We need a baited stereo-video station for our deep bottomfish survey: a moored frame with two cameras that hangs a few metres above its anchor, draws fish in and films them so we can count and measure them. It's for our own cruises, about six a year. We take our gear apart and change it between trips, so our own people must be able to service it. Parts and outside work should stay under $20,000 each.

It works in the sea down to 500 m, by daylight only, because floodlights scare the fish. I want a half-metre fish measured to within 5% at 4 m, the two pictures matched frame by frame, and cameras that come off for service and go back without a new calibration. They look 10 to 20° down, and the station turns itself to face down-current. It carries 800 g of bait, shut in on the way down and let out within ten minutes of a time we set. Four hours of recording per charge; our chargers suit 14.4 V packs. Log temperature and depth too. Our sea cables fit 7/16-20 UNF bulkhead connectors.

The anchor is ours: 800 N in air, with a welded link of 8 mm wire, 26 mm wide inside. It hangs from the station while we swing both over the side. When we call from the boat, up to 30 days later, the station must let go within half a minute and rise with at least 3 kgf to spare. Keep it under 90 kg without the anchor, and no piece over 1.4 x 0.7 x 0.6 m once it's broken down for the van. We have lathes, mills, a router, printers, saws and a welding bench, and suppliers for castings, mouldings, extrusions, sheet work, circuit boards and coatings.

**Design reasoning**

**Loads, and where the lift goes**

Three loads shape this station. At 500 m the sea presses with 5 MPa. The anchor weighs 800 N in air, and a rolling boat will snatch it, so I size the release for about three times that, 2,450 N or 250 kg. The third load is the station's own weight in water, which the floats must beat.

I put the heavy housings on the floor of a box cage and the lift in its roof, so that it rights itself. Two syntactic foam blocks of 305 x 432 x 152 mm hold 20.0 litres each. At 400 kg/m³ they lift 2 x 20.0 x (1.025 - 0.4) = 25 kgf. Ball floats are the alternative, but a 20-litre ball is 337 mm across. Hung from the same height, it would reach down past the tops of the camera mounts. The flat block ends well above them.

Measuring fish sets the width. The cameras see 80° across the diagonal in water on 768 x 494 pixels, which makes the focal length about 570 pixels. With 914 mm between them, one pixel of disparity at 4 m is 4² / (570 x 0.914) = 31 mm of range. Half that base would double the error. A 1,200 mm base, with its mounts and pipes, would need about 1,450 mm and miss the van's limit. The cage comes out at 1219 x 559 x 457 mm.

It is 42.4 x 3.6 mm 6061 pipe, TIG welded into bought corners. A bolted frame of extrusions would be easier to change, but a joint that slips moves one camera against the other. The pipes are drilled to flood, so they carry no sea pressure.

**Cameras that go back where they were**

Each camera lies in two split acetal blocks, 130 mm apart, on a laser-cut plate. An 8 mm pin under the front block turns in the plate and enters the camera's wall, which fixes its roll and its place lengthwise. A shoulder screw goes up into the rear block through one of two reamed holes, for 5 or 10° of toe-in. Slots and clamp bolts alone would hold the angle, but they would not find it again. The pin and screw have about ±0.065 mm of play in all, on a 133 mm radius. That is 0.5 milliradian, or 0.3 pixel.

The bait hangs on an arm that reaches 1,219 mm ahead of the cage, where both cameras see it. The arm is a square tube bolted into an open channel; one length would be too long for the van. It also acts as a vane: with a swivel above and another below, the current swings it downstream. A small lamp box on top flashes at 30 Hz for one second each minute, in both pictures, and gives the frames a common mark. Its acrylic pane alone would span 27 mm and see 0.75 x 5 x (27/12)² = 19 MPa of tension. A 7 mm aluminium grid under it carries the pane instead, and the lamps shine through its holes.

**Five tubes that must stay dry**

The recorder, burn supply, release and two cameras each get a tube with two piston caps. Each cap has two O-rings and three radial screws. A single tube for everything would save seals, but one leak would take it all, and the cameras could not be turned. Bolted flanges would need thick rings outside ten tube ends.

The recorder is the largest, 203.2 mm outside with a 9.5 mm wall. Its hoop stress is 2 x 5 x 203.2² / (203.2² - 184.2²) = 56 MPa. Taken as endlessly long, it would buckle near 18 MPa. Its caps are pocketed to a 20 mm wall over 140 mm: 1.25 x 5 x (70/20)² = 77 MPa, perhaps double that beside a port. Titanium would end the corrosion worry, but the price aim rules it out. I use 6061 with five zinc anodes, and flat acrylic camera ports instead of domes.

The recorder runs at 23.5 W from a 14.4 V, 9 Ah pack. That is 130 / 23.5 = 5.5 hours when warm. The four hours need 73% of the pack, which leaves something for cold water.

**Bait at a set minute**

The bottle is 3 inch PVC pipe holding 1.7 litres, with a cone lid at each end, so the current washes right through it. A motor could pull the lids, but it would need a second shaft seal and drive. I hold both lids by lanyards on a thin steel wire, with 3 mm left bare, and corrode it through with 0.5 A. That should take about five minutes, an estimate to be tested. The burn supply has its own cells and housing, because its circuit runs through the sea.

Latex loops pull each lid off with 40 N on a lever 33 mm beyond the rim, or 1.3 N m. A 2.5 mm breather hole matters here: one metre of water pressure left across a lid is 43 N, as much as the latex pulls.

**Letting go**

A burn wire is too slow for the anchor. A motor that carried the anchor directly would fight the full load, so I use a hook with a long tail. The link hangs 14 mm from the hook's pin, and the tail rests on a catch about 46 mm out, which carries 0.3 of the load. At 2,450 N that is 750 N. With friction of 0.6 at 10 mm radius it asks 4.5 N m. With bushes and seals I estimate about 7 N m, against a gear motor rated at 8. Half a turn brings a cut-away side under the tail, and it falls.

The shaft runs in two acetal bushes, with an O-ring behind each. Its hub slides on the motor's flat, so the sea's thrust of 5 x π/4 x 12² = 565 N stays off the gearbox. Two microswitches report armed and fired.

**Making and servicing six a year**

Nothing here pays for a mould or a casting pattern. Bars, angles and pipes are sawn; camera and motor plates are laser-cut; caps and tubes are turned; acetal and PVC blocks are milled. Floats, connectors, vents, swivels and the temperature and pressure logger are bought. The acoustic receiver is built to order on the release's round board.

The cage is welded floor first. Floats, housings, cameras, arm, cables and rigging follow. Each chassis is fixed to one cap and the tube slides over it. The recorder lifts out with its cradles by four screws. Battery packs in the round stacks slide out sideways once a tie is cut. Supply sockets on the power board differ in their number of ways, so they cannot be swapped.

**Where it stands against the request**

- 500 m: met on paper for the tubes and the recorder's caps. The most is about 154 MPa, beside a recorder port, against a yield of 240 for 6061-T6; the other tubes see at most 53. The camera windows see 1.25 x 5 x (18/14)² = 10 MPa, and their creep over 30 days is to be tested; every housing is to be pressure-tested.
- 5% at 4 m: to be tested side-on, missed for a turned fish. A fish seen side-on should pass: a pixel at each end is worth 2 x 4,000 / 570 = 14 mm. For one turned 45°, a pixel of error at one end is worth 31 x sin 45° = 22 mm, and a pixel at each end up to 44, against 25 allowed. Cameras with 1,920 pixels across the same view must replace these: 44 x 768 / 1,920 = 18 mm, if snout and tail can still be marked to one of these finer pixels; that is to be tested with their lens. Their sight in dim light, power and computer have to be worked out.
- Matched frames: missed, since they match only to within half a frame. The flash marks them once a minute, but nothing locks the two cameras' clocks, so up to half a frame can remain between them. The new cameras must share one trigger. Power and picture fill the four contacts of today's camera cables, so sockets and cables with more must come with it.
- Refitting without calibration: to be tested; play is worth 0.3 pixel in each camera, or 0.7 of the new ones' finer pixels.
- 10 to 20° down, and facing down-current: to be tested. Rope lengths set the trim in shallow water.
- Bait: 800 g fits in 1.7 litres. Opening within ten minutes is to be tested.
- Four hours at 14.4 V: met on paper with the old cameras, open with the new ones; cold discharge to be tested.
- Temperature and depth: met by the logger, which is rated to 600 m. Cable connectors: met; every port is 7/16-20 UNF.
- Height above the anchor: missed. The cage's middle hangs only 1.35 m above the foot of the anchor's link, so the strop above the release must make up the rest of your few metres.
- Anchor link: met; its 26 mm opening takes the 10 mm hook, and its 8 mm wire runs in a 10 mm slot.
- Anchor on deck: missed, because of the ropes. In the release, a bail of 5 mm strap would be tightest at its foot: about 64 MPa at 800 N but 197 at 2,450 N, close to the yield of 316. The strap is therefore 8 mm. Its wider bend lengthens the lever from the screws from 21.4 to 23.8 mm, which makes about 197 x (5/8)² x 23.8 / 21.4 = 86 MPa. The front bridle leg pulls 60° off the axis of the arm's eye, and a plain eye bolt is rated to 45° at most. A swivelling lifting eye is bolted there instead, rated at 300 kg at any angle, which is more than station and anchor weigh together. The release, this eye and the rope above the top swivel, which carries station and anchor, are all to be proof-loaded. Knotted, the 8 mm rope holds about 500 kg, 3 times the 76 + 82 = 158 kg on it, where lifting asks 7: all ropes in the lift must be thicker, with spliced eyes. The 100 mm strop above the release must be longer to hold two splices, and the line float's 8 mm bore wider. Three thicker eyes won't lie side by side in the bow of an 8 mm shackle, so ropes, splices and shackles have to be worked out together.
- 30 days armed: met on paper. At 2.4 mA it uses 1.7 of 4.8 Ah, because the receiver listens one second in four.
- Half a minute: about 9 s by sum, 5 of call and 4 of turning; to be tested at depth. There is one motor and no second way to let go. That stays open: I have to ask you whether a second release must be added.
- 3 kgf to spare: to be tested. I estimate 3.3 without the new cameras, ropes and shackles, so these and any other added part must be paid for in foam.
- Under 90 kg: met as drawn, at an estimated 76 kg. That leaves 14 kg for the new cameras, ropes, shackles and foam, which are still to be weighed up.
- Broken-down size: met; the cage is the largest piece, 1.22 x 0.56 x 0.46 m against 1.4 x 0.7 x 0.6.
- $20,000: not costed. Parts and outside work must both be priced before release, new cameras included. Aluminium housings, flat ports, stock sections and no tooling serve it.

The model that follows still has the old cameras, camera sockets and cables, ropes, shackles, strop and line float, and lacks the shared trigger and the added foam. No station may be built to it until all of these are put right: your crew works beside the hanging anchor, and your fish lengths depend on the cameras.

design.py (build123d, millimetres) builds the pieces and their assembly, and ends with product, the parts list, where each made piece names the folder of its shop programs. Its other words: bodies: what moves as one, the first standing still; joins: how the copies of a body hold; joints: a tree, each at 0 in the pose drawn; stops: copies that meet at the end of a range; followers: pushed along until they touch; cables: drawn only; order: each copy with the way it comes from, and how far; show: about six seconds of the product at work; stands: false if it is held, hung or bolted down; mounted: what a wall, door or bench holds; carries: the load of its use; yearly: how many are made in a year; spec: the ratings, loads, sizes and flows of such a product; drives: what moves each axis; tools: tool points with their payload. Part 1 of 4:

FILE: design.py
"""A moored, baited stereo-video station for deep bottomfish, rated to 500 m."""

import math
from typing import NamedTuple

from build123d import *


# ---------------------------------------------------------------- cage
# Places are in the cage's frame: origin in its middle, x to the right, the arm toward -y.
CAGE_WIDTH, CAGE_DEPTH, CAGE_HEIGHT = 1219, 559, 457
CAGE_LEVEL, PITCH = 1351.5, 15  # the middle's height over the anchor link's foot; nose down
PIPE_D, PIPE_WALL = 42.4, 3.6  # the stock size next to 1 1/4 inch schedule 40 (42.2 x 3.56)
HALF_X, HALF_Y, HALF_Z = ((size - PIPE_D) / 2 for size in (CAGE_WIDTH, CAGE_DEPTH, CAGE_HEIGHT))
CORNER_LEG = 38.4
LONG_PIPE, SHORT_PIPE, UPRIGHT = (2 * (half - CORNER_LEG) for half in (HALF_X, HALF_Y, HALF_Z))
DRAIN_D, DRAIN_PITCH, BAR_DRAIN_PITCH = 6.5, 76.2, 315
EDGE_BREAK, DRAIN_SINK = 0.4, 7.6  # cut edges that a hand meets are chamfered, and the drains countersunk
COPE_BACK = 10  # coped ends are sawn this far short of the pipe's axis

BAR_W, BAR_H, BAR_WALL, BAR_Y = 76.2, 25.4, 3.2, 68  # base bar
BAR_LENGTH = 2 * (HALF_X - COPE_BACK)
BAR_TOP = -HALF_Z + BAR_H / 2
PIPE_FLANK = math.sqrt((PIPE_D / 2) ** 2 - (BAR_H / 2) ** 2)  # where the bar's top meets a pipe
CABLE_D, LOOM_TIES, LOOM_RISE = 8, (-180, -20, 140), 4.2  # two cables are tied behind the bar
CLIP_T, CLIP_W, CLIP_SCREW, CLIP_END, CLIP_GRIP = 1.2, 10, 11, 16, 2.6  # nylon P-clip
LEAD_D, LEAD_Y, LEAD_X, LEAD_TIE = 6, -228, -17, -598  # the burn lead runs behind the front pipe and under the arm
DECK_T = 6
DECK = BAR_TOP + DECK_T
DECK_FRONT, DECK_BACK = -HALF_Y + PIPE_FLANK, BAR_Y + BAR_W / 2
BEARER_W = 40
PLATE_FLANK = math.sqrt((PIPE_D / 2) ** 2 - (BAR_H / 2 + EDGE_BREAK) ** 2)  # where a camera plate's chamfered edge meets a pipe
PLATE_IN, PLATE_OUT, PLATE_FRONT, PLATE_TOE, PLATE_R = 360, HALF_X - PLATE_FLANK, -200, PLATE_FLANK - HALF_Y, 6
ZINC_D, ZINC_T = 25, 10  # sacrificial anodes
RECORDER_ZINC, RELAY_ZINC, RELEASE_ZINC = (41, -71), (-32, 0), (12, -37)

# ---------------------------------------------------------------- floats
FLOAT_W, FLOAT_L, FLOAT_H, FLOAT_R = 305, 432, 152, 6
FLOAT_X, FLOAT_TOP = 366, 206
FLOAT_BOLT_X, FLOAT_BOLT_Y, FLOAT_BOLT_HOLE = 84, 150, 11
RAIL_W, RAIL_H, RAIL_T = 50.8, 31.75, 4.8
RAIL_LENGTH, RAIL_TOP = 2 * (HALF_Y - COPE_BACK), FLOAT_TOP + RAIL_T
RAIL_SPAN = FLOAT_W + 2 * RAIL_T + 1
STRAP_W, STRAP_LENGTH, STRAP_BEVEL = 38.1, RAIL_SPAN - 2 * RAIL_W, 30
DISC_D, DISC_T = 58, 6

# ---------------------------------------------------------------- pressure housings
class Housing(NamedTuple):
    """A tube closed by two piston caps, each with two O-rings and three radial screws."""

    d: float
    bore: float
    length: float
    seal: float  # bore that the O-rings run in
    wide: float  # bore of the mouth, which keeps the rings off the screw holes
    mouth: float  # depth of the mouth
    plug: float  # how far a cap reaches in
    ring: float  # bore of an O-ring as sold
    cord: float
    root: float  # diameter of the grooves' floor, which stretches the rings by 2%
    screw: int
    screw_length: int
    clock: int  # angle of the first screw

    @property
    def screw_at(self):
        return round(0.6 * self.mouth)

    @property
    def groove(self):
        return round(1.36 * self.cord, 1)

    @property
    def grooves(self):
        return [self.mouth + 6 + k * (self.groove + 3) for k in range(2)]


# walls, seals and screws
CAMERA = Housing(76.2, 63.5, 205, 65, 67, 12, 32, 60, 2.5, 61, 4, 10, 60)
RECORDER = Housing(203.2, 184.2, 380, 185, 189, 20, 44, 175, 4, 179, 8, 20, 0)
RELAY = Housing(127, 114.3, 300, 115, 117, 14, 34, 109, 2.5, 111, 5, 12, 60)
RELEASE = Housing(114.3, 101.6, 500, 103, 105, 14, 34, 97, 2.5, 99, 5, 12, 60)
CAP_PLAY = 0.16
PRY_W, PRY_CUTTER, PRY_LAND = 2.5, 40, 1  # two notches under each cap's flange take the blades that lever it out
CAP_FLANGE, RECORDER_FLANGE, RELEASE_FLANGE = 8, 6, 10
PORT, PORT_THREAD, STUD_LENGTH, LONG_STUD = 11.11, 15, 12.7, 25.4  # 7/16-20 UNF bulkhead port
SOCKET_HEIGHT, PLUG_LENGTH, DUMMY_LENGTH, ELBOW_RISE, ELBOW_REACH = 28, 48, 24, 14, 42
LEAD_PLUG_D, LEAD_PLUG_L = 13, 14  # in-line plug inside a closing cap
ROD_CIRCLE, ROD_IN = 40, 10  # chassis rods M4
SPACER_D, SPACER_WALL = 8, 1.5
SHORT_SPACER, LONG_SPACER, HUB_SPACER, MOTOR_SPACER = 36, 106, 44, 132
CELL_DECK_T, CELL_SEAT, CELL_WINDOW, LEAD_HOLE = 6, 4, 24, 12
PACK_PAD, PACK_PAD_FITTED = 3, 2  # foam takes up each pack's length
PACK_D, PACK_CIRCLE, PACK_LENGTH = 36, 26, LONG_SPACER + 2 * CELL_SEAT - PACK_PAD_FITTED
PACK_ANGLES, CELL_SEAT_W = (0, 120, 240), PACK_D + 0.4
BOARD_T, ROUND_BOARD_D = 1.6, 96

# ---------------------------------------------------------------- cameras
CAMERA_BASE, CAMERA_Y, TOE_IN, TOE_RANGE = 914, -60, 10, 5
BLOCK_W, BLOCK_H, BLOCK_T, BLOCK_SPAN, BLOCK_GAP, BLOCK_R = 140, 122, 25, 130, 1, 3
BLOCK_SCREW_X, BLOCK_SINK = 55, 8.5
PIVOT_D, PIVOT_L, PIVOT_KEY = 8, 32, 3  # the pivot pin goes on into the camera's wall, and fixes its roll and place
INDEX_X, INDEX_D, INDEX_PLAY, INDEX_L, INDEX_M, INDEX_THREAD = 28, 8, 0.04, 12, 6, 11  # ISO 7379 shoulder screw, f9, that locks the toe-in
CAMERA_NOSE = 108  # from the camera's middle to its tube's front
PORT_FLANGE, APERTURE = 19, 36
WINDOW_SEAT, WINDOW_T, WINDOW_ROOT, WINDOW_CORD = 54, 14, 51, 2
BEZEL_T, BEZEL_BORE, BEZEL_FLARE, BEZEL_CIRCLE = 4, 51, 3.4, 33  # clear of a view of 80 degrees in water
CCD_SIDE, CCD_HOLES, CCD_POST, SENSOR_T = 40, 32, 16, 1.5
CS_THREAD, CS_FLANGE = 25.4, 12.526  # CS lens mount: 1-32 UN, and its flange's distance from the sensor
LENS_MOUNT = SENSOR_T + CS_FLANGE

# ---------------------------------------------------------------- recorder and relay housing
RECORDER_Y, RECORDER_Z = -70, -75
CRADLE_X, CRADLE_T, CRADLE_RIM, CRADLE_SCREWS = 90, 20, 14, 85
CRADLE_LUG, CRADLE_LUG_H, CRADLE_SLIT = 136, 20, 6  # clamp lug at the back
CRADLE_PIN_D, CRADLE_PIN_L = 8, 16  # a dowel in each cradle keeps the tube from sliding and rolling
CAP_POCKET_D, CAP_POCKET, PORT_CIRCLE = 140, 30, 45
TRAY_W, TRAY_L, TRAY_T, TRAY_R = 176, 276, 3, 4
TRAY_TOP, TRAY_EDGE, TRAY_SCREW = -12, 16, (80, 6)
END_RING_D, END_RING_BORE, END_RING_T = 183, 130, 12
POST_H, POST_D = 16, 4.2
POWER_AT, POWER_SIZE, POWER_HOLES = 50, (100, 70), (88, 58)
CAPTURE_AT, CAPTURE_SIZE, CAPTURE_STACK, CAPTURE_PINS = 138, (90.17, 95.89), 15.24, 10.5  # PC/104
CAPTURE_HOLES = ((5.08, 5.08), (85.09, 5.08), (8.89, 90.81), (82.55, 90.81))  # PC/104, from the board's corner
DISK_AT, DISK_SIZE, DISK_HOLES = 226, (124, 70), (112, 56)
BATTERY_SIZE, BATTERY_TIES = (134, 34, 186), (65, 212)
STOP_L, STOP_SCREW, STOP_PAD = 60, (20, 15), (30, 50)  # an angle with a foam pad at each end of the battery
RELAY_X, RELAY_Z, RELAY_BACK = 265, -114, 80
RELAY_PIN_D, RELAY_PIN_L, RELAY_PIN_AT = 6, 16, RELAY.length - RELAY.screw_at  # a dowel in the front saddle keeps the tube from sliding
RELAY_SADDLES, RELAY_BANDS = (RELAY_BACK - RELAY_PIN_AT, 0), (-70, 18)
SADDLE_W, SADDLE_H, SADDLE_T, SADDLE_SCREWS = 90, 26, 20, 12
RELAY_VENT = (26, 0)

# ---------------------------------------------------------------- arm
ARM_REACH = 1219
ARM_TIP = -CAGE_DEPTH / 2 - ARM_REACH
PAD_T, PAD_L, PAD_BOLT_Y = 9.5, 56, 225
SLEEVE_D, SLEEVE_PLAY = 16, 0.2
INNER_W, INNER_WALL, INNER_BACK, INNER_FRONT = 44.45, 3.2, 265, -760
INNER_TOP = HALF_Z - PIPE_D / 2 - PAD_T
ARM_Z = INNER_TOP - INNER_W / 2
OUTER_W, OUTER_WALL, OUTER_BACK = 50.8, 3, -610
OUTER_TOP = INNER_TOP + OUTER_WALL
ARM_BOLTS, EYE_Y = (-657, -738), -578
LOGGER_D, LOGGER_LENGTH, LOGGER_X, LOGGER_Y, LOGGER_TIES = 48, 300, 15, -130, (0, 110)
LOGGER_PORT_D, LOGGER_PORT_L = 20, 36  # its capped download socket
TIE_HOLE, LOGGER_TIE_W, LASHING, BEARER_LASHING = 6.5, 4.8, 325, -205

LIGHT_W, LIGHT_H, LIGHT_D, LIGHT_Y, LIGHT_R = 204, 50.8, 45, -1195, 2
LIGHT_ROOM, LIGHT_ROOM_R, LIGHT_FLOOR = (175, 27), 5.5, 13
LIGHT_GROOVE, LIGHT_GROOVE_W, LIGHT_GROOVE_DEEP, LIGHT_CORD = 3.2, 2.8, 1.5, 2
GRID_T, GRID_LEDGE, GRID_PLAY, LAMP_HOLE, HEADER_HOLE = 7, LIGHT_GROOVE - LIGHT_GROOVE_W / 2, 0.08, 6.5, 10  # the pane's seat
LAMP_COLUMNS, LAMP_ROW, LIGHT_HEADER = (-68, -52, -36, 36, 52, 68), 7, (-8, 0)
LIGHT_PANE_T, LIGHT_SCREW_PITCH, LIGHT_POSTS, LIGHT_POST = 12, (45, 42.4), (-80, 0, 80), 20
LIGHT_BOARD = (172, 26)
BRACKET_W, BRACKET_H, BRACKET_T, BRACKET_L, BRACKET_SCREW = 38.1, 25.4, 3.2, 25, 22

BOTTLE_D, BOTTLE_BORE, BOTTLE_LENGTH, BOTTLE_SEAT = 88.9, 73.7, 400, 5  # 3 inch schedule 80, 1.7 litres
BOTTLE_Y, BOTTLE_Z, BOTTLE_CLAMP, BOTTLE_TIES = -1203, 69, 165, (-20, -100)
BLEED_AT, BLEED_ANGLE = 140, 45
BREATHER_D = 2.5  # lets the sea's pressure into the shut bottle, which would else pin the lids
MOUNT_W, MOUNT_T, MOUNT_TOE, MOUNT_TOE_TOP = 44.4, 25, 22, 50  # bottle mount
MOUNT_BOLT = BOTTLE_CLAMP - MOUNT_TOE / 2 - MOUNT_T / 2
LID_D, LID_HANDLE_D, LID_HANDLE, LID_NOSE, LID_ROOT, LID_CORD = 84, 26, 66, 26, 69, 4
LID_GROOVE, LANYARD_AT = (-5.8, -1.3), 42
LEVER_AT, LEVER_D, LEVER_L, LEVER_REACH, LEVER_EYE_D, LEVER_END = 58, 6, 90, 75, 2.5, 4
LEVER_THREAD, LEVER_GUIDE = 16, 10  # its plain shank enters the handle and takes the bending
LATEX_D, LATEX_TETHERS, SNAP_L = 6, (22, 8), 25  # a loop of 6 x 3 tube for each lid, between a tether on its tie and a steel snap
# A lid flies free on its latex; its way is taken as a swing about a point
# Point, axis, turn from hanging to shut, and tilt, lean and turn where it has just cleared the bottle
LID_SWINGS = {"front lid": ((-181, -1468, -422), (0.84, 0.34, 0.43), 76, (16, 24, 117)), "rear lid": ((172, -997, -99), (-0.55, 0.46, -0.7), 70, (43, -40, 94))}
BURN_Y, BURN_L, BURN_H, BURN_R, BURN_BOLTS = -830, 90, 96, 16, 28
BURN_PORT_DOWN, CATHODES, BURN_LINK_X = 74, (-28, 32), 2
POTTING, POTTING_AT, POTTING_DEEP, POTTING_R = (32, 20), (3, 23), 34, 6  # pocket in the block's underside
TERMINAL_D, TERMINAL_T, TERMINAL_NECK, TERMINAL_TAIL, TERMINAL_SLEEVE = 8, 0.75, 7, 17, 4.3  # crimp ring terminal M5

# ---------------------------------------------------------------- mooring
ROPE_D, ROPE_LAY, KNOT_D, KNOT_LENGTH = 8, 36, 22, 26
TOP_APEX, LOW_APEX, RELEASE_LEAN, RELEASE_TURN = (0, 100, 587), (0, 125, -490), 7, 50
TIE_Y, TOP_EYE_REACH = 205, 140  # where the upper side legs are tied round the short pipes
LOW_EYE_REACH, LOW_EYE_ANGLE = 80, 22  # the lower side legs are tied round the rear uprights, and fall inside the rear pipe
BOW_R, BOW_WIRE, SHACKLE_PIN, SHACKLE_JAW, EAR_T, EAR_D, SHACKLE_RISE = 18, 8, 10, 15, 11, 22, 34
LUG_D, LUG_HOLE, LUG_T, BARREL_D, BARREL, SWIVEL_EYE, SWIVEL_R, SWIVEL_WIRE = 25, 13, 12, 24, (15, 34), 46, 13, 8
SWIVEL_REACH = SHACKLE_RISE + SWIVEL_EYE + SWIVEL_R
EYE_R, EYE_WIRE, EYE_RISE = 17.5, 10, 24  # swivelling lifting eye M10
LINE_FLOAT, LINE_FLOAT_RISE, LINE_FLOAT_TURN = (160, 135, 180), 265, 36
STROP, LINE_KNOT = 100, 52

# ---------------------------------------------------------------- release
COLLAR_D, COLLAR_H, COLLAR_EDGE = 140, 45, 8
BAIL_T, BAIL_R, BAIL_H, BAIL_SPAN, BAIL_CROWN, BAIL_TOE = 8, 8, 120, 58, 20, 21
BAIL_W, BAIL_CROWN_W, BAIL_BOLT, BAIL_BAR_D, BAIL_BAR_Z = 44, 22, (30, 11), 14, 108
TRANSDUCER_D, TRANSDUCER_H = 32, 48
RELEASE_VENT, RELEASE_ARMING = (0, 36), (0, -36)
# The works at the release's foot, measured from the lower cap's outer face
FOOT_T = RELEASE_FLANGE + RELEASE.plug
HOOK_X, HOOK_Z, HOOK_T, HOOK_PIN, HOOK_SWING = -30, -20, 10, 8, 102
# The hook's back is straight and in line with its pin, so that the link's pull opens it at every angle. The catch takes 0.3 of that pull.
HOOK_SEAT, HOOK_TAIL, HOOK_DEEP, HOOK_TIP, HOOK_BOSS, HOOK_HEEL = 14, 48.5, 14, 10, 9, 9.5
HOOK_OUTLINE = [(-HOOK_HEEL, HOOK_BOSS, 8), (-HOOK_HEEL, -HOOK_DEEP, 1), (18, -HOOK_DEEP, 20), (36, -HOOK_TIP, 10), (HOOK_TAIL, -HOOK_TIP, 1),
                (HOOK_TAIL, 0, 2), (HOOK_BOSS, 0, 1.5), (HOOK_BOSS, HOOK_BOSS, 7)]  # x, z and radius, about its pin
FORK_L, FORK_W, FORK_X, FORK_BASE, FORK_H, FORK_R, FORK_SCREW = 38, 76, 6, 8, 32, 4, 28  # FORK_X: its middle, from the pin
FORK_CHEEKS, FORK_SLOT, FORK_GUIDE = 28.4, 10.8, 10
SHAFT_X, SHAFT_D, SHAFT_END_D, SHAFT_FLOAT, SHAFT_PASS = 26, 12, 11, 0.4, 12.2
SHAFT_CORD, GLAND_D, GLAND_L, LEAD_IN = 2, 15.4, 2.7, 0.4
BUSH_D, BUSH_L, BUSH_BORE, BUSH_FLANGE_D, BUSH_FLANGE, BUSH_PRESS = 18, 9, 12.2, 22, 1, 0.08  # the bore leaves room for the press and for swelling
HUB_D, HUB_L, HUB_STEP, HUB_FLAT, HUB_FLAT_L, HUB_PIN, HUB_PIN_D = 24, 38, 22, 2.8, 5.6, 14, 4
SHAFT_TOP, DRUM_D, DRUM_END = FOOT_T + HUB_STEP, 20, HOOK_Z + 2
CATCH_D, CATCH_T, CATCH_TOP, CATCH_FLAT, CATCH_FACETS = 26, 8, HOOK_Z - HOOK_TIP, SHAFT_D / 2 + 0.1, (-40, 0, 40)
CATCH_END = CATCH_TOP - CATCH_T
MOTOR_PLATE_D, MOTOR_PLATE_T, MOTOR_WIRE_HOLE = 100, TRAY_T, (-12, 0)
MOTOR_D, MOTOR_GEAR, MOTOR_CAN_D, MOTOR_CAN, MOTOR_TAG = 42, 61, 36, 57, 11.8
MOTOR_BOSS, MOTOR_PCD, MOTOR_TAPPED, MOTOR_SHAFT, MOTOR_FLAT, MOTOR_FLAT_L, MOTOR_OUT = 25, 32, 8, 10, 9, 17, 24
SWITCH_PITCH, SWITCH_T, SWITCH_HINGE, SWITCH_ARM, SWITCH_ROLLER = 9.5, 6.4, (-8.6, 7.6), (16, 3.4), 4.8
SWITCH_LIFT, SWITCH_PRESSED, SWITCH_TRAVEL = 12.5, 9, 10.5  # degrees; as set, the hub holds the roller midway between its trip and its stop
SWITCH_POST = CCD_POST  # the cameras' pillars lift the fired switch too
SWITCH_STATIONS = ((220, 0, 0), (150, SWITCH_POST, 180))  # armed and fired: angle about the shaft, height of its plate, and the turn at which its flat arrives
SWITCH_PLATE_W, SWITCH_PLATE_ENDS, SWITCH_PLATE_T, SWITCH_PLATE_R = 21, (7, -23), 4, 2
SWITCH_SLOT_AT, SWITCH_SET = (6, -16), 1.5  # each plate slides so far either way; stock switches trip within 0.8 either way
CLEVIS_LENGTH, CLEVIS_GRIP, SPLIT_PIN = 35, 30.5, 2  # ISO 2341 B
SPLIT_WIRE, SPLIT_EYE_W, SPLIT_EYE_H, SPLIT_LEGS, SPLIT_OPEN = 1.75, 3.5, 4, (18.5, 16), 60  # ISO 1234
LINK_WIRE, LINK_W, LINK_L = 8, 34, 76

# ---------------------------------------------------------------- sockets on the boards
POWER_SOCKETS = {"J1": (-28, -27), "J2": (-28, 27), "J3": (24, -27), "J4": (0, 27), "J5": (24, 27), "J6": (0, -27)}
RELAY_SOCKETS = {"J2": (-20, -22), "J3": (0, 36)}
MOTOR_SOCKETS = {"J2": (-20, -22), "J3": (-4, 36), "J4": (-4, -36), "J5": (22.75, -19), "J6": (-16, 21)}
PACK_SOCKET_CIRCLE = 39  # J1, J7 and J8, on the underside of both round boards: one over each pack, near the rim
LIGHT_SOCKETS = {"J1": (22, 0)}  # on the underside

THREAD_PITCH = {2: 0.4, 3: 0.5, 4: 0.7, 5: 0.8, 6: 1, 8: 1.25, 10: 1.5, PORT: 1.27, 16: 1.5, CS_THREAD: 0.794}
TAP_DRILL = {2: 1.6, 3: 2.5, 4: 3.3, 5: 4.2, 6: 5, 8: 6.8, PORT: 9.9}
CLEARANCE = {3: 3.4, 4: 4.5, 5: 5.5, 6: 6.6, 8: 9, 10: 11}
SUNK_HEAD, SUNK_BELOW = 2.24, 0.5  # ISO 10642, in diameters; how far the head lies under a tube's skin
TIE_T = 1.5  # heavy cable ties
X, Y, Z = Vector(1, 0, 0), Vector(0, 1, 0), Vector(0, 0, 1)
UP = (Align.CENTER, Align.CENTER, Align.MIN)
DOWN = (Align.CENTER, Align.CENTER, Align.MAX)


# ================================================================ features
def frame(origin, z=Z, x=None):
    return Plane(origin, x_dir=x, z_dir=z).location


def spot(place, *point):
    return (place * Pos(*point)).position


def way(place, direction):
    return spot(place, direction) - place.position


def polar(radius, angle, z=0):
    return Vector(radius * math.cos(math.radians(angle)), radius * math.sin(math.radians(angle)), z)


def corners(width, length):
    return [(x * width / 2, y * length / 2) for x in (-1, 1) for y in (-1, 1)]


class Bore(NamedTuple):
    """A drilled hole, from its mouth along a direction; d is the thread's size if it is tapped."""

    at: Vector
    along: Vector
    d: float
    depth: float
    thread: float = 0
    sink: float = 0
    reamed: bool = False

    @property
    def drill(self):
        return TAP_DRILL[self.d] if self.thread else self.d

    @property
    def seat(self):
        """The place of what goes into it."""
        return frame(self.at, -self.along)


def tapped(at, along, size, thread, depth=None):
    return Bore(Vector(at), along, size, depth or thread + 3 * THREAD_PITCH[size], thread)


def plain(at, along, d, depth, **more):
    return Bore(Vector(at), along, d, depth, **more)


def drill(holes):
    for hole in holes:
        with Locations(frame(hole.at, hole.along)):
            Cylinder(hole.drill / 2, hole.depth, align=UP, mode=Mode.SUBTRACT)
            if hole.thread:
                Cylinder(hole.d / 2, hole.thread, align=UP, mode=Mode.SUBTRACT)
            if hole.sink:
                Cone(hole.sink / 2, 1, hole.sink / 2 - 1, align=UP, mode=Mode.SUBTRACT)


def half_section(points):
    """The face of a turned shape, from (radius, z) points."""
    return Face(Wire.make_polygon([(r, 0, z) for r, z in points]))


def ring_groove(root, outside, start, width):
    return half_section([(root / 2, start), (outside / 2 + 1, start), (outside / 2 + 1, start + width), (root / 2, start + width)])


def rounded(points):
    """A flat face from (x, y, corner radius) points."""
    face = Face(Wire.make_polygon([(x, y, 0) for x, y, _ in points]))
    for x, y, radius in points:
        if radius:
            face = face.fillet_2d(radius, [face.vertices().sort_by_distance((x, y, 0))[0]])
    return face


def girth(circles, grow):
    """The face that a taut band encloses round (x, y, radius) circles, given anticlockwise."""
    spans = []
    for (ax, ay, ar), (bx, by, br) in zip(circles, circles[1:] + circles[:1]):
        normal = math.degrees(math.atan2(by - ay, bx - ax) - math.acos((ar - br) / math.hypot(bx - ax, by - ay)))
        spans.append((Vector(ax, ay) + polar(ar + grow, normal), Vector(bx, by) + polar(br + grow, normal), normal))
    edges = []
    for (x, y, radius), (_, arrive, before), (leave, end, after) in zip(circles, spans[-1:] + spans, spans):
        if radius + grow:
            edges.append(Edge.make_three_point_arc(arrive, Vector(x, y) + polar(radius + grow, before + (after - before) % 360 / 2), leave))
        edges.append(Edge.make_line(leave, end))
    return Face(Wire(edges))


def loop(radius, half_gap, reach):
    """A path in the XZ plane that comes down from z = reach, runs round the origin and rises again."""
    touch = math.degrees(math.atan2(reach, half_gap) - math.acos(radius / math.hypot(half_gap, reach)))
    x, z, _ = polar(radius, touch)
    return Wire([Edge.make_line((half_gap, 0, reach), (x, 0, z)), Edge.make_three_point_arc((x, 0, z), (0, 0, -radius), (-x, 0, z)),
                 Edge.make_line((-x, 0, z), (-half_gap, 0, reach))])


def wire_section(path, d):
    return Face(Wire.make_circle(d / 2, Plane(path @ 0, z_dir=path % 0)))


# ================================================================ cage
def drains(count):
    """Each wall is drilled and countersunk from its own side."""
    return [plain((side * PIPE_D / 2, 0, (k - (count - 1) / 2) * DRAIN_PITCH), -side * X, DRAIN_D, PIPE_WALL + 1, sink=DRAIN_SINK)
            for side in (1, -1) for k in range(count)]


LONG_PIPE_HOLES, SHORT_PIPE_HOLES, UPRIGHT_HOLES = drains(13), drains(5), drains(1)


def pipe(length, holes):
    with BuildPart() as part:
        with BuildSketch():
            Circle(PIPE_D / 2)
            Circle(PIPE_D / 2 - PIPE_WALL, mode=Mode.SUBTRACT)
        extrude(amount=length / 2, both=True)
        drill(holes)
    return part.part


def make_long_pipe():
    return pipe(LONG_PIPE, LONG_PIPE_HOLES)


def make_short_pipe():
    return pipe(SHORT_PIPE, SHORT_PIPE_HOLES)


def make_upright():
    return pipe(UPRIGHT, UPRIGHT_HOLES)


def make_corner():
    """A flush-weld side-outlet elbow, its legs along +x, +y and +z."""
    with BuildPart() as part:
        for radius, mode in ((PIPE_D / 2, Mode.ADD), (PIPE_D / 2 - PIPE_WALL, Mode.SUBTRACT)):
            Sphere(radius + 0.3, rotation=(20, 30, 40), mode=mode)
            with Locations(frame((0, 0, 0), X, -Y - Z), frame((0, 0, 0), Y, -X - Z), frame((0, 0, 0), Z, -X - Y)):
                Cylinder(radius, CORNER_LEG, align=UP, mode=mode)
    return part.part


def make_float_rail():
    with BuildPart() as part:
        with BuildSketch():
            Polygon((0, 0), (RAIL_W, 0), (RAIL_W, RAIL_T), (RAIL_T, RAIL_T), (RAIL_T, RAIL_H), (0, RAIL_H), align=None)
        extrude(amount=RAIL_LENGTH / 2, both=True)
        with Locations(*[frame((0, RAIL_TOP - HALF_Z, end * HALF_Y), X) for end in (-1, 1)]):
            Cylinder(PIPE_D / 2, 3 * RAIL_W, mode=Mode.SUBTRACT)  # copes
    return part.part


STRAP_HOLES = [plain((0, RAIL_T, side * FLOAT_BOLT_X), -Y, FLOAT_BOLT_HOLE, RAIL_T) for side in (-1, 1)]


def flat_bar(width, thickness, start, end, holes):
    """Lies along z on the plane y = 0."""
    with BuildPart() as part:
        with BuildSketch(Plane.XY.offset(start)):
            Rectangle(width, thickness, align=(Align.CENTER, Align.MIN))
        extrude(amount=end - start)
        drill(holes)
    return part.part


def make_float_strap():
    """Its ends are bevelled, so that the welds can be dressed flush under the discs."""
    end, back = STRAP_LENGTH / 2, RAIL_T * math.tan(math.radians(STRAP_BEVEL))
    with BuildPart() as part:
        with BuildSketch(Plane.YZ):
            Polygon((0, -end), (RAIL_T, back - end), (RAIL_T, end - back), (0, end), align=None)
        extrude(amount=STRAP_W / 2, both=True)
        drill(STRAP_HOLES)
    return part.part


def make_base_bar():
    with BuildPart() as part:
        with BuildSketch():
            Rectangle(BAR_W, BAR_H)
            Rectangle(BAR_W - 2 * BAR_WALL, BAR_H - 2 * BAR_WALL, mode=Mode.SUBTRACT)
        extrude(amount=BAR_LENGTH / 2, both=True)
        with Locations(*[frame((0, 0, end * HALF_X), X) for end in (-1, 1)]):
            Cylinder(PIPE_D / 2, 2 * BAR_W, mode=Mode.SUBTRACT)  # copes
        drill(BASE_BAR_HOLES)
    return part.part


BASE_BAR_HOLES = [plain((0, BAR_H / 2, k * BAR_DRAIN_PITCH), -Y, DRAIN_D, BAR_H) for k in (-1, 0, 1)]
# A bearer's z is the cage's y.
CLIP_HOLE = tapped((0, 0, LEAD_Y + CLIP_SCREW), Y, 4, DECK_T, DECK_T)
CRADLE_BEARER_HOLES = [plain((0, 0, RECORDER_Y + side * CRADLE_SCREWS), Y, CLEARANCE[8], DECK_T) for side in (-1, 1)] + [CLIP_HOLE]
RELAY_BEARER_HOLES = [plain((side * SADDLE_SCREWS, 0, y), Y, CLEARANCE[5], DECK_T) for y in RELAY_SADDLES for side in (-1, 1)] + [CLIP_HOLE]


def make_cradle_bearer():
    return flat_bar(BEARER_W, DECK_T, DECK_FRONT, DECK_BACK, CRADLE_BEARER_HOLES)


def make_relay_bearer():
    return flat_bar(BEARER_W, DECK_T, DECK_FRONT, DECK_BACK, RELAY_BEARER_HOLES)


CAMERA_PIVOT = Vector(CAMERA_BASE / 2, CAMERA_Y) + polar(BLOCK_SPAN / 2, -90 - TOE_IN)
INDEX_PLACES = [CAMERA_PIVOT + Vector(-INDEX_X, BLOCK_SPAN).rotate(Axis.Z, turn - TOE_IN) for turn in (0, TOE_RANGE)]
CAMERA_PLATE_HOLES = [plain(CAMERA_PIVOT + DECK_T * Z, -Z, PIVOT_D + 0.05, DECK_T, reamed=True),
                      *[plain(at + DECK_T * Z, -Z, INDEX_D, DECK_T, reamed=True) for at in INDEX_PLACES],
                      tapped((CAMERA_BASE / 2, CAMERA_Y, DECK_T), -Z, 5, DECK_T, DECK_T)]  # for a zinc


def make_camera_plate():
    """The right-hand plate; turned over, it is the left one. Its curved slots give the toe-in, and an index hole at each end holds it."""
    outline = [(PLATE_IN, PLATE_TOE, 0), (PLATE_IN + BEARER_W, PLATE_TOE, 0), (PLATE_IN + BEARER_W, PLATE_FRONT, PLATE_R),
               (PLATE_OUT, PLATE_FRONT, 0), (PLATE_OUT, DECK_BACK, 0), (PLATE_IN, DECK_BACK, PLATE_R)]
    with BuildPart() as part:
        extrude(rounded(outline), amount=DECK_T, dir=Z)
        with BuildSketch():
            for x in (-BLOCK_SCREW_X, BLOCK_SCREW_X):
                for y in (0, BLOCK_SPAN):
                    arc = CenterArc(CAMERA_PIVOT, math.hypot(x, y), math.degrees(math.atan2(y, x)) - TOE_IN, TOE_RANGE, mode=Mode.PRIVATE)
                    SlotArc(arc, CLEARANCE[8])
        extrude(amount=DECK_T, mode=Mode.SUBTRACT)
        chamfer(part.edges().filter_by(Plane.XY), EDGE_BREAK)
        drill(CAMERA_PLATE_HOLES)
    return part.part


PAD_HOLES = [tapped((0, 0, 0), Y, 8, PAD_T, PAD_T)]
PAD_START = -14


def make_arm_pad():
    return flat_bar(INNER_W, PAD_T, PAD_START, PAD_START + PAD_L, PAD_HOLES)


# ================================================================ floats
def make_float():
    with BuildPart() as part:
        Box(FLOAT_W, FLOAT_L, FLOAT_H, align=DOWN)
        fillet(part.edges(), FLOAT_R)
        with GridLocations(2 * FLOAT_BOLT_X, 2 * FLOAT_BOLT_Y, 2, 2):
            Hole(FLOAT_BOLT_HOLE / 2)
    return part.part


def washer(bore, d, thickness):
    with BuildPart() as part:
        with BuildSketch():
            Circle(d / 2)
            Circle(bore / 2, mode=Mode.SUBTRACT)
        extrude(amount=thickness)
    return part.part


def make_float_disc():
    return washer(CLEARANCE[10], DISC_D, DISC_T)


# ================================================================ pressure housings
def tube_mouth(h):
    """The bore at one end of a tube, from the end face inward."""
    mouth, lead_in = h.wide / 2, h.wide - h.seal + 1
    return [(mouth + 0.5, 0), (mouth, 0.5), (mouth, h.mouth), (h.seal / 2, h.mouth + lead_in), (h.seal / 2, h.plug + 2), (h.bore / 2, h.plug + 4)]


def tube_holes(h):
    return [plain(polar(h.d / 2, h.clock + 120 * k, z), -polar(1, h.clock + 120 * k), CLEARANCE[h.screw], (h.d - h.seal) / 2,
                  sink=SUNK_HEAD * h.screw + 2 * SUNK_BELOW)
            for z in (h.screw_at, h.length - h.screw_at) for k in range(3)]


def tube(h, holes=()):
    far = [(r, h.length - z) for r, z in reversed(tube_mouth(h))]
    with BuildPart() as part:
        revolve(half_section(tube_mouth(h) + far + [(h.d / 2, h.length), (h.d / 2, 0)]), Axis.Z)
        drill([*tube_holes(h), *holes])
    return part.part


def cap_plug(h):
    """A cap's plug, from its inner end to the shoulder, which lies at z = 0."""
    plug, pilot = (h.seal - CAP_PLAY) / 2, (h.wide - CAP_PLAY) / 2
    return [(plug - 0.8, h.plug), (plug, h.plug - 2), (plug, h.mouth + 1), (pilot, h.mouth - 1), (pilot, 0), (h.d / 2, 0)]


def cap_flange(h, flange):
    return [(h.d / 2, 1 - flange), (h.d / 2 - 1, -flange)]


def cap_screw_holes(h):
    pilot = (h.wide - CAP_PLAY) / 2
    thread = math.ceil(h.screw_length + SUNK_BELOW - (h.d / 2 - pilot) + 1.5 * THREAD_PITCH[h.screw])
    return [tapped(polar(pilot, h.clock + 120 * k, h.screw_at), -polar(1, h.clock + 120 * k), h.screw, thread) for k in range(3)]


def pry_notches(h):
    """The centres of the two crescents."""
    return [polar((h.wide + PRY_CUTTER) / 2 + PRY_LAND, h.clock + turn) for turn in (90, 270)]


def cap(h, flange, holes, bore=None):
    """bore: the (radius, z) outline of a hollow on the axis."""
    with BuildPart() as part:
        revolve(half_section([(0, h.plug), *cap_plug(h), *cap_flange(h, flange), (0, -flange)]), Axis.Z)
        for start in h.grooves:
            revolve(ring_groove(h.root, h.seal, start, h.groove), Axis.Z, mode=Mode.SUBTRACT)
        if bore:
            revolve(half_section([(0, bore[0][1]), *bore, (0, bore[-1][1])]), Axis.Z, mode=Mode.SUBTRACT)
        with Locations(*pry_notches(h)):
            Cylinder(PRY_CUTTER / 2, PRY_W, align=DOWN, mode=Mode.SUBTRACT)
        drill(cap_screw_holes(h) + holes)
    return part.part


def port(x, y, flange, through):
    return tapped((x, y, -flange), Z, PORT, min(PORT_THREAD, flange + through), flange + through)


def zinc_hole(x, y, flange):
    return tapped((x, y, -flange), Z, 5, 8)


def make_zinc():
    with BuildPart() as part:
        add(washer(CLEARANCE[5], ZINC_D, ZINC_T))
        fillet(part.edges().group_by(Axis.Z)[-1].sort_by(SortBy.RADIUS)[-1], 3)
    return part.part


ROD_PLACES = [polar(ROD_CIRCLE, angle) for angle in (60, 180, 300)]
PACK_PLACES = [polar(PACK_CIRCLE, angle) for angle in PACK_ANGLES]


def rod_holes(h):
    return [tapped(at + h.plug * Z, -Z, 4, ROD_IN + 2) for at in ROD_PLACES]


def deck_radius(h):
    return h.bore / 2 - 0.6


def cell_deck(h):
    """Holds the ends of three battery packs. Seats and windows are open to the rim: a pack slides out with its lead, and the stack stays bolted."""
    with BuildPart() as part:
        Cylinder(deck_radius(h), CELL_DECK_T, align=UP)
        for width, depth in ((CELL_WINDOW, CELL_DECK_T), (CELL_SEAT_W, CELL_SEAT)):
            with BuildSketch(Plane.XY.offset(CELL_DECK_T)):
                with PolarLocations(PACK_CIRCLE + h.bore / 2, len(PACK_ANGLES)):
                    SlotCenterToCenter(h.bore, width)
            extrude(amount=-depth, mode=Mode.SUBTRACT)
        with Locations(*ROD_PLACES):
            Hole(CLEARANCE[4] / 2)
        Hole(LEAD_HOLE / 2)
    return part.part


def spacer(length):
    return washer(SPACER_D - 2 * SPACER_WALL, SPACER_D, length)


def make_short_spacer():
    return spacer(SHORT_SPACER)


def make_long_spacer():
    return spacer(LONG_SPACER)


def make_hub_spacer():
    return spacer(HUB_SPACER)


def make_motor_spacer():
    return spacer(MOTOR_SPACER)


def make_round_board():
    with BuildPart() as part:
        Cylinder(ROUND_BOARD_D / 2, BOARD_T, align=UP)
        with Locations(*ROD_PLACES):
            Hole(4.3 / 2)
        Hole(LEAD_HOLE / 2)
    return part.part


def make_relay_board():
    return make_round_board()


def make_motor_board():
    return make_round_board()


def board(size, holes):
    with BuildPart() as part:
        with BuildSketch():
            RectangleRounded(*size, 5)
            with Locations(*holes):
                Circle(3.2 / 2, mode=Mode.SUBTRACT)
        extrude(amount=BOARD_T)
    return part.part


# ================================================================ cameras
BEZEL_PLACES = [polar(BEZEL_CIRCLE, 30 + 60 * k) for k in range(6)]
BEZEL_HOLES = [plain(at, Z, CLEARANCE[3], BEZEL_T, sink=SUNK_HEAD * 3) for at in BEZEL_PLACES]
CCD_POST_HOLES = [tapped((x, y, CAMERA.plug), -Z, 3, 7) for x, y in corners(CCD_HOLES, CCD_HOLES)]
PORT_CAP_HOLES = [tapped(at - PORT_FLANGE * Z, Z, 3, 7) for at in BEZEL_PLACES] + CCD_POST_HOLES
CAMERA_CAP_HOLES = [port(0, 0, CAP_FLANGE, CAMERA.plug)]
CAMERA_KEY_HOLE = plain((0, -CAMERA.d / 2, CAMERA_NOSE - BLOCK_SPAN / 2), Y, PIVOT_D + 0.05, PIVOT_KEY)
WINDOW_D, WINDOW_GROOVE = WINDOW_SEAT - 0.16, (6.5, 2.8)
WINDOW_BORE = [(WINDOW_SEAT / 2 + 0.6, -PORT_FLANGE), (WINDOW_SEAT / 2, 1.5 - PORT_FLANGE), (WINDOW_SEAT / 2, WINDOW_T - PORT_FLANGE),
               (APERTURE / 2, WINDOW_T - PORT_FLANGE)]


def make_camera_tube():
    return tube(CAMERA, [CAMERA_KEY_HOLE])


def make_port_cap():
    return cap(CAMERA, PORT_FLANGE, PORT_CAP_HOLES, WINDOW_BORE + [(APERTURE / 2, CAMERA.plug)])


def make_camera_cap():
    return cap(CAMERA, CAP_FLANGE, CAMERA_CAP_HOLES)


def make_camera_window():
    with BuildPart() as part:
        Cylinder(WINDOW_D / 2, WINDOW_T, align=UP)
        chamfer(part.edges().group_by(Axis.Z)[-1], 1)
        revolve(ring_groove(WINDOW_ROOT, WINDOW_D, *WINDOW_GROOVE), Axis.Z, mode=Mode.SUBTRACT)
    return part.part


def make_bezel():
    with BuildPart() as part:
        revolve(half_section([(BEZEL_BORE / 2 + BEZEL_FLARE, 0), (CAMERA.d / 2 - 0.5, 0), (CAMERA.d / 2, 0.5), (CAMERA.d / 2, BEZEL_T),
                              (BEZEL_BORE / 2, BEZEL_T), (BEZEL_BORE / 2, BEZEL_FLARE)]), Axis.Z)
        drill(BEZEL_HOLES)
    return part.part


def make_ccd_board():
    """Half-inch monochrome board camera."""
    with BuildPart() as part:
        extrude(board((CCD_SIDE, CCD_SIDE), corners(CCD_HOLES, CCD_HOLES)).faces().sort_by(Axis.Z)[0], amount=BOARD_T, dir=Z)
        Cylinder(15, LENS_MOUNT, align=DOWN)
        Cylinder(CS_THREAD / 2, LENS_MOUNT, align=DOWN, mode=Mode.SUBTRACT)
        Box(13, 13, SENSOR_T, align=DOWN)
        with Locations((0, 0, BOARD_T)):
            Box(22, 22, 16, align=UP)  # shielded video stage
    return part.part


def make_lens():
    """Its focus and iris are set and locked on the bench, before the board goes in."""
    with BuildPart() as part:
        revolve(half_section([(0, 4), (CS_THREAD / 2, 4), (CS_THREAD / 2, 0), (14, 0), (14, -8), (16, -8), (16, -18), (15, -18), (15, -26), (16.5, -28),
                              (16.5, -38), (13, -38), (12, -36), (0, -37.5)]), Axis.Z)
    return part.part


BLOCK_HALF = (BLOCK_H - BLOCK_GAP) / 2
BLOCK_HOLES = [plain((side * BLOCK_SCREW_X, BLOCK_H / 2, 0), -Y, CLEARANCE[8], BLOCK_HALF) for side in (-1, 1)]
SADDLE_THREADS = [tapped((side * BLOCK_SCREW_X, y, 0), along, 8, 21) for y, along in ((BLOCK_H / 2, -Y), (BLOCK_GAP / 2, Y)) for side in (-1, 1)]
INDEX_IN = INDEX_L - DECK_T  # how far the shoulder enters the saddle
CAMERA_SADDLE_HOLES = SADDLE_THREADS + [plain((0, BLOCK_H / 2, 0), -Y, PIVOT_D, (BLOCK_H - CAMERA.d) / 2 + 1, reamed=True),
                                        tapped((INDEX_X, BLOCK_H / 2, 0), -Y, INDEX_M, INDEX_IN + INDEX_THREAD + 3),
                                        plain((INDEX_X, BLOCK_H / 2, 0), -Y, INDEX_D, INDEX_IN + 1, reamed=True)]
CAMERA_CLAMP_HOLES = BLOCK_HOLES + [plain(hole.at, -Y, 15, BLOCK_SINK) for hole in BLOCK_HOLES]


def camera_block(holes):
    """Half a split block, on the +y side of the camera's axis."""
    side, top, split = BLOCK_W / 2, BLOCK_H / 2, BLOCK_GAP / 2
    with BuildPart() as part:
        extrude(rounded([(-side, split, 0), (side, split, 0), (side, top, BLOCK_R), (-side, top, BLOCK_R)]), amount=BLOCK_T / 2, both=True)
        Cylinder(CAMERA.d / 2, BLOCK_T, mode=Mode.SUBTRACT)
        drill(holes)
    return part.part


def make_camera_saddle():
    return camera_block(CAMERA_SADDLE_HOLES)


def make_camera_clamp():
    return camera_block(CAMERA_CLAMP_HOLES)


# ================================================================ recorder
RECORDER_POCKET = [(CAP_POCKET_D / 2, RECORDER.plug), (CAP_POCKET_D / 2, RECORDER.plug - CAP_POCKET)]
RECORDER_PORTS = [port(at.X, at.Y, RECORDER_FLANGE, RECORDER.plug - CAP_POCKET) for at in (*[polar(PORT_CIRCLE, 30 + 60 * k) for k in range(6)], Vector())]

RECORDER_ZINC_HOLE = zinc_hole(*RECORDER_ZINC, RECORDER_FLANGE)
TRAY_SCREWS = [(side * TRAY_SCREW[0], TRAY_SCREW[1]) for side in (-1, 1)]
RECORDER_CAP_HOLES = RECORDER_PORTS + [RECORDER_ZINC_HOLE] + [tapped((x, y, RECORDER.plug), -Z, 5, 11) for x, y in TRAY_SCREWS]
END_RING_HOLES = [tapped((x, y, 0), Z, 5, END_RING_T, END_RING_T) for x, y in TRAY_SCREWS]
BOARD_SCREWS = {"Power board": corners(*POWER_HOLES), "Capture computer": [(x - CAPTURE_SIZE[0] / 2, y - CAPTURE_SIZE[1] / 2) for x, y in CAPTURE_HOLES],
                "Disk": corners(*DISK_HOLES)}
TRAY_POSTS = [(x, at - y) for at, screws in zip((POWER_AT, CAPTURE_AT, DISK_AT), BOARD_SCREWS.values()) for x, y in screws]
TRAY_SLOTS, TRAY_SLOT = [(side * (BATTERY_SIZE[0] / 2 + 1), z) for z in BATTERY_TIES for side in (-1, 1)], (14, 4)
TRAY_POST_HOLES = [plain((x, TRAY_TOP, z), -Y, POST_D, TRAY_T) for x, z in TRAY_POSTS]
TRAY_LEAD_HOLE = (-64, 24)
STOP_PLACES = [frame((0, TRAY_TOP - TRAY_T, TRAY_L / 2 + end * (BATTERY_SIZE[2] / 2 + PACK_PAD_FITTED)), -end * X, -Y) for end in (-1, 1)]
STOP_HOLES = [plain((0, STOP_SCREW[1], side * STOP_SCREW[0]), X, CLEARANCE[4], BRACKET_T) for side in (-1, 1)]
TRAY_STOP_HOLES = [plain(spot(place, hole.at) + TRAY_T * Y, -Y, hole.d, TRAY_T) for place in STOP_PLACES for hole in STOP_HOLES]
CRADLE_FOOT = DECK - RECORDER_Z
CRADLE_WEB = -CRADLE_FOOT - RECORDER.d / 2
RECORDER_PIN_HOLES = [plain((0, -RECORDER.d / 2, RECORDER.length / 2 + side * CRADLE_X), Y, CRADLE_PIN_D + 0.2, CRADLE_PIN_L - CRADLE_WEB + 0.5)
                      for side in (-1, 1)]  # blind: under half the wall


def make_recorder_tube():
    return tube(RECORDER, RECORDER_PIN_HOLES)


def make_recorder_port_cap():
    return cap(RECORDER, RECORDER_FLANGE, RECORDER_CAP_HOLES, RECORDER_POCKET)


def make_recorder_blind_cap():
    return cap(RECORDER, RECORDER_FLANGE, [], RECORDER_POCKET)


def make_tray():
    """Carries the boards above and the battery below."""
    low, bend = TRAY_TOP - TRAY_T, TRAY_R + TRAY_T
    section = rounded([(low, 0, bend), (TRAY_EDGE, 0, 0), (TRAY_EDGE, TRAY_T, 0), (TRAY_TOP, TRAY_T, TRAY_R), (TRAY_TOP, TRAY_L - TRAY_T, TRAY_R),
                       (TRAY_EDGE, TRAY_L - TRAY_T, 0), (TRAY_EDGE, TRAY_L, 0), (low, TRAY_L, bend)])
    with BuildPart() as part:
        extrude(Plane.YZ * section, amount=TRAY_W / 2, both=True)
        with BuildSketch(Plane.XZ.offset(-TRAY_TOP)):
            with Locations(*TRAY_SLOTS):
                SlotOverall(*TRAY_SLOT, rotation=90)
            with Locations(TRAY_LEAD_HOLE):
                Circle(LEAD_HOLE / 2)
        extrude(amount=TRAY_T, mode=Mode.SUBTRACT)
        drill(TRAY_POST_HOLES + TRAY_STOP_HOLES + [plain((x, y, 0), Z, CLEARANCE[5], TRAY_L) for x, y in TRAY_SCREWS])
    return part.part


def make_battery_stop():
    """Its short leg is screwed under the tray."""
    return angle_bar(STOP_L, STOP_HOLES)


def make_stop_pad():
    with BuildPart() as part:
        Box(*STOP_PAD, PACK_PAD, align=UP)
    return part.part


def make_end_ring():
    with BuildPart() as part:
        with BuildSketch():
            Circle(END_RING_D / 2)
            Circle(END_RING_BORE / 2, mode=Mode.SUBTRACT)
        extrude(amount=END_RING_T)
        drill(END_RING_HOLES)
    return part.part


def make_power_board():
    return board(POWER_SIZE, BOARD_SCREWS["Power board"])


def make_capture_computer():
    """Processor board with a two-channel frame grabber stacked on it."""
    with BuildPart() as part:
        add(board(CAPTURE_SIZE, BOARD_SCREWS["Capture computer"]))
        with Locations((0, -38, BOARD_T), (0, 38, BOARD_T)):
            Box(64, 5, CAPTURE_STACK, align=UP)  # bus headers
        with Locations((0, -38)):
            Box(64, 3, CAPTURE_PINS, align=DOWN)  # their stack-through pins
        with Locations((-12, 0, BOARD_T)):
            Box(36, 36, 11, align=UP)  # processor's heat sink
        with Locations((0, 0, BOARD_T + CAPTURE_STACK)):
            Box(64, CAPTURE_SIZE[1], BOARD_T, align=UP)
        with Locations((0, 0, 2 * BOARD_T + CAPTURE_STACK)), GridLocations(34, 40, 2, 2):
            Box(18, 18, 2.5, align=UP)
    return part.part


def make_disk():
    """A 2.5 inch drive on its carrier."""
    with BuildPart() as part:
        add(board(DISK_SIZE, BOARD_SCREWS["Disk"]))
        with Locations((0, 0, BOARD_T)):
            Box(100, 69.9, 9.5, align=UP)
        with Locations((14, 0, BOARD_T + 9.5)):
            Cylinder(31, 0.6, align=UP)
    return part.part


def make_battery():
    """Twelve D cells in shrink sleeve, four abreast."""
    width, height, length = BATTERY_SIZE
    with BuildPart() as part:
        with BuildSketch():
            SlotOverall(width, height)
        extrude(amount=length / 2, both=True)
    return part.part


CRADLE_R = RECORDER.d / 2 + CRADLE_RIM
CRADLE_PIN_HOLE = plain((0, CRADLE_FOOT, 0), Y, CRADLE_PIN_D, CRADLE_WEB + 1, reamed=True)  # the bearer under it keeps the dowel in
CRADLE_FOOT_HOLES = [tapped((side * CRADLE_SCREWS, CRADLE_FOOT, 0), Y, 8, 22) for side in (-1, 1)]
CRADLE_JAW = CRADLE_LUG_H - CRADLE_SLIT / 2
CRADLE_LUG_HOLES = [plain((CRADLE_LUG - 10, CRADLE_LUG_H, 0), -Y, CLEARANCE[8], CRADLE_JAW),
                    tapped((CRADLE_LUG - 10, -CRADLE_LUG_H, 0), Y, 8, CRADLE_JAW, CRADLE_JAW)]


def cradle_outline():
    with BuildSketch() as outline:
        Circle(CRADLE_R)
        Rectangle(2 * CRADLE_R, -CRADLE_FOOT, align=(Align.CENTER, Align.MAX))
        Rectangle(CRADLE_LUG, 2 * CRADLE_LUG_H, align=(Align.MIN, Align.CENTER))
        fillet([v for v in outline.vertices() if abs(abs(v.Y) - CRADLE_LUG_H) < 0.1 and v.X < CRADLE_LUG - 1], 4.5)
        with Locations((0, CRADLE_FOOT)):
            Rectangle(2 * CRADLE_R, CRADLE_RIM, align=(Align.CENTER, Align.MAX), mode=Mode.SUBTRACT)
    return outline.sketch.face()


def make_cradle():
    """A slit ring on a foot; x runs toward the back of the cage, y up."""
    outline = cradle_outline()
    with BuildPart() as part:
        with BuildSketch():
            add(outline)
            Circle(RECORDER.d / 2, mode=Mode.SUBTRACT)
            Rectangle(CRADLE_LUG, CRADLE_SLIT, align=(Align.MIN, Align.CENTER), mode=Mode.SUBTRACT)
        extrude(amount=CRADLE_T / 2, both=True)
        drill([*CRADLE_FOOT_HOLES, *CRADLE_LUG_HOLES, CRADLE_PIN_HOLE])
    return part.part


# ================================================================ relay housing
RELAY_FRONT_HOLES = [port(0, 0, CAP_FLANGE, RELAY.plug)]
RELAY_REAR_HOLES = RELAY_FRONT_HOLES + [port(*RELAY_VENT, CAP_FLANGE, RELAY.plug), zinc_hole(*RELAY_ZINC, CAP_FLANGE)] + rod_holes(RELAY)
RELAY_PIN_HOLE = plain((0, -RELAY.d / 2, RELAY_PIN_AT), Y, RELAY_PIN_D + 0.2, (RELAY.d - RELAY.seal) / 2)  # in the mouth, outside the seals
SADDLE_FOOT = DECK - RELAY_Z
SADDLE_WEB = -SADDLE_FOOT - math.sqrt((RELAY.d / 2) ** 2 - (SADDLE_SCREWS + 3) ** 2)
RELAY_SADDLE_HOLES = [tapped((side * SADDLE_SCREWS, SADDLE_FOOT, 0), Y, 5, SADDLE_WEB, SADDLE_WEB) for side in (-1, 1)]
SADDLE_PIN_HOLE = plain((0, SADDLE_FOOT, 0), Y, RELAY_PIN_D, SADDLE_WEB, reamed=True)


def make_relay_tube():
    return tube(RELAY, [RELAY_PIN_HOLE])


def make_relay_rear_cap():
    return cap(RELAY, CAP_FLANGE, RELAY_REAR_HOLES)


def make_relay_front_cap():
    return cap(RELAY, CAP_FLANGE, RELAY_FRONT_HOLES)


def make_relay_deck():
    return cell_deck(RELAY)


def make_relay_saddle():
    with BuildPart() as part:
        with BuildSketch():
            with Locations((0, SADDLE_FOOT)):
                Rectangle(SADDLE_W, SADDLE_H, align=(Align.CENTER, Align.MIN))
            Circle(RELAY.d / 2, mode=Mode.SUBTRACT)
        extrude(amount=SADDLE_T / 2, both=True)
        drill([*RELAY_SADDLE_HOLES, SADDLE_PIN_HOLE])
    return part.part


# ================================================================ arm; z runs toward the tip and is the cage's -y
SLEEVE_LENGTH = INNER_W - INNER_WALL
PAD_BOLT_HOLES = [plain((0, -INNER_W / 2, side * PAD_BOLT_Y), Y, CLEARANCE[8], INNER_W) for side in (-1, 1)]
ARM_BOLT_HOLES = [plain((-INNER_W / 2, 0, -y), X, CLEARANCE[8], INNER_W) for y in ARM_BOLTS]
EYE_BOLT_HOLE = plain((0, -INNER_W / 2, -EYE_Y), Y, CLEARANCE[10], INNER_W)
SLEEVED_HOLES = PAD_BOLT_HOLES + ARM_BOLT_HOLES + [EYE_BOLT_HOLE]
INNER_ARM_HOLES = (SLEEVED_HOLES + [plain(hole.at, hole.along, SLEEVE_D + SLEEVE_PLAY, INNER_WALL) for hole in SLEEVED_HOLES]
                   + [plain((-INNER_W / 2, 0, -y), X, TIE_HOLE, INNER_W) for y in (*LOGGER_TIES, LEAD_TIE)])
OUTER_ARM_HOLES = [plain((-OUTER_W / 2, ARM_Z - OUTER_TOP, -y), X, CLEARANCE[size], OUTER_W) for size, places in
                   ((8, ARM_BOLTS), (6, (BURN_Y + BURN_BOLTS, BURN_Y - BURN_BOLTS, BOTTLE_Y + MOUNT_BOLT, BOTTLE_Y - MOUNT_BOLT))) for y in places]


def make_inner_arm():
    with BuildPart() as part:
        with BuildSketch(Plane.XY.offset(-INNER_BACK)):
            Rectangle(INNER_W, INNER_W)
            Rectangle(INNER_W - 2 * INNER_WALL, INNER_W - 2 * INNER_WALL, mode=Mode.SUBTRACT)
        extrude(amount=INNER_BACK - INNER_FRONT)
        chamfer(part.edges().filter_by(Plane.XY), EDGE_BREAK)
        drill(INNER_ARM_HOLES)
    return part.part


def make_arm_sleeve():
    """Goes in through one wall of the arm and stands on the other, so that its bolt clamps solid metal."""
    return washer(CLEARANCE[8], SLEEVE_D, SLEEVE_LENGTH)


def make_eye_sleeve():
    return washer(CLEARANCE[10], SLEEVE_D, SLEEVE_LENGTH)


def make_outer_arm():
    with BuildPart() as part:
        with BuildSketch(Plane.XY.offset(-OUTER_BACK)):
            Rectangle(OUTER_W, OUTER_W, align=(Align.CENTER, Align.MAX))
            with Locations((0, -OUTER_WALL)):
                Rectangle(OUTER_W - 2 * OUTER_WALL, OUTER_W, align=(Align.CENTER, Align.MAX), mode=Mode.SUBTRACT)
        extrude(amount=OUTER_BACK - ARM_TIP)
        chamfer(part.edges().filter_by(Plane.XY), EDGE_BREAK)
        drill(OUTER_ARM_HOLES)
    return part.part


BRACKET_HOLES = [plain((BRACKET_SCREW, BRACKET_T, 0), -Y, CLEARANCE[5], BRACKET_T)]


def angle_bar(length, holes):
    with BuildPart() as part:
        with BuildSketch():
            Polygon((0, 0), (BRACKET_W, 0), (BRACKET_W, BRACKET_T), (BRACKET_T, BRACKET_T), (BRACKET_T, BRACKET_H), (0, BRACKET_H), align=None)
        extrude(amount=length / 2, both=True)
        drill(holes)
    return part.part


def make_light_bracket():
    return angle_bar(BRACKET_L, BRACKET_HOLES)


PANE_SCREWS = [(k * LIGHT_SCREW_PITCH[0], side * LIGHT_SCREW_PITCH[1] / 2) for k in range(-2, 3) for side in (-1, 1)]
PANE_SCREW_HOLES = [tapped((x, y, LIGHT_D), -Z, 3, 9) for x, y in PANE_SCREWS]
PANE_HOLES = [plain((x, y, LIGHT_PANE_T), -Z, CLEARANCE[3], LIGHT_PANE_T) for x, y in PANE_SCREWS]
LIGHT_POST_HOLES = [tapped((x, 0, LIGHT_FLOOR), -Z, 3, 7) for x in LIGHT_POSTS]
LIGHT_FOOT_HOLES = [tapped((side * (OUTER_W / 2 + BRACKET_SCREW), -LIGHT_H / 2, LIGHT_FLOOR / 2), Y, 5, 11) for side in (-1, 1)]
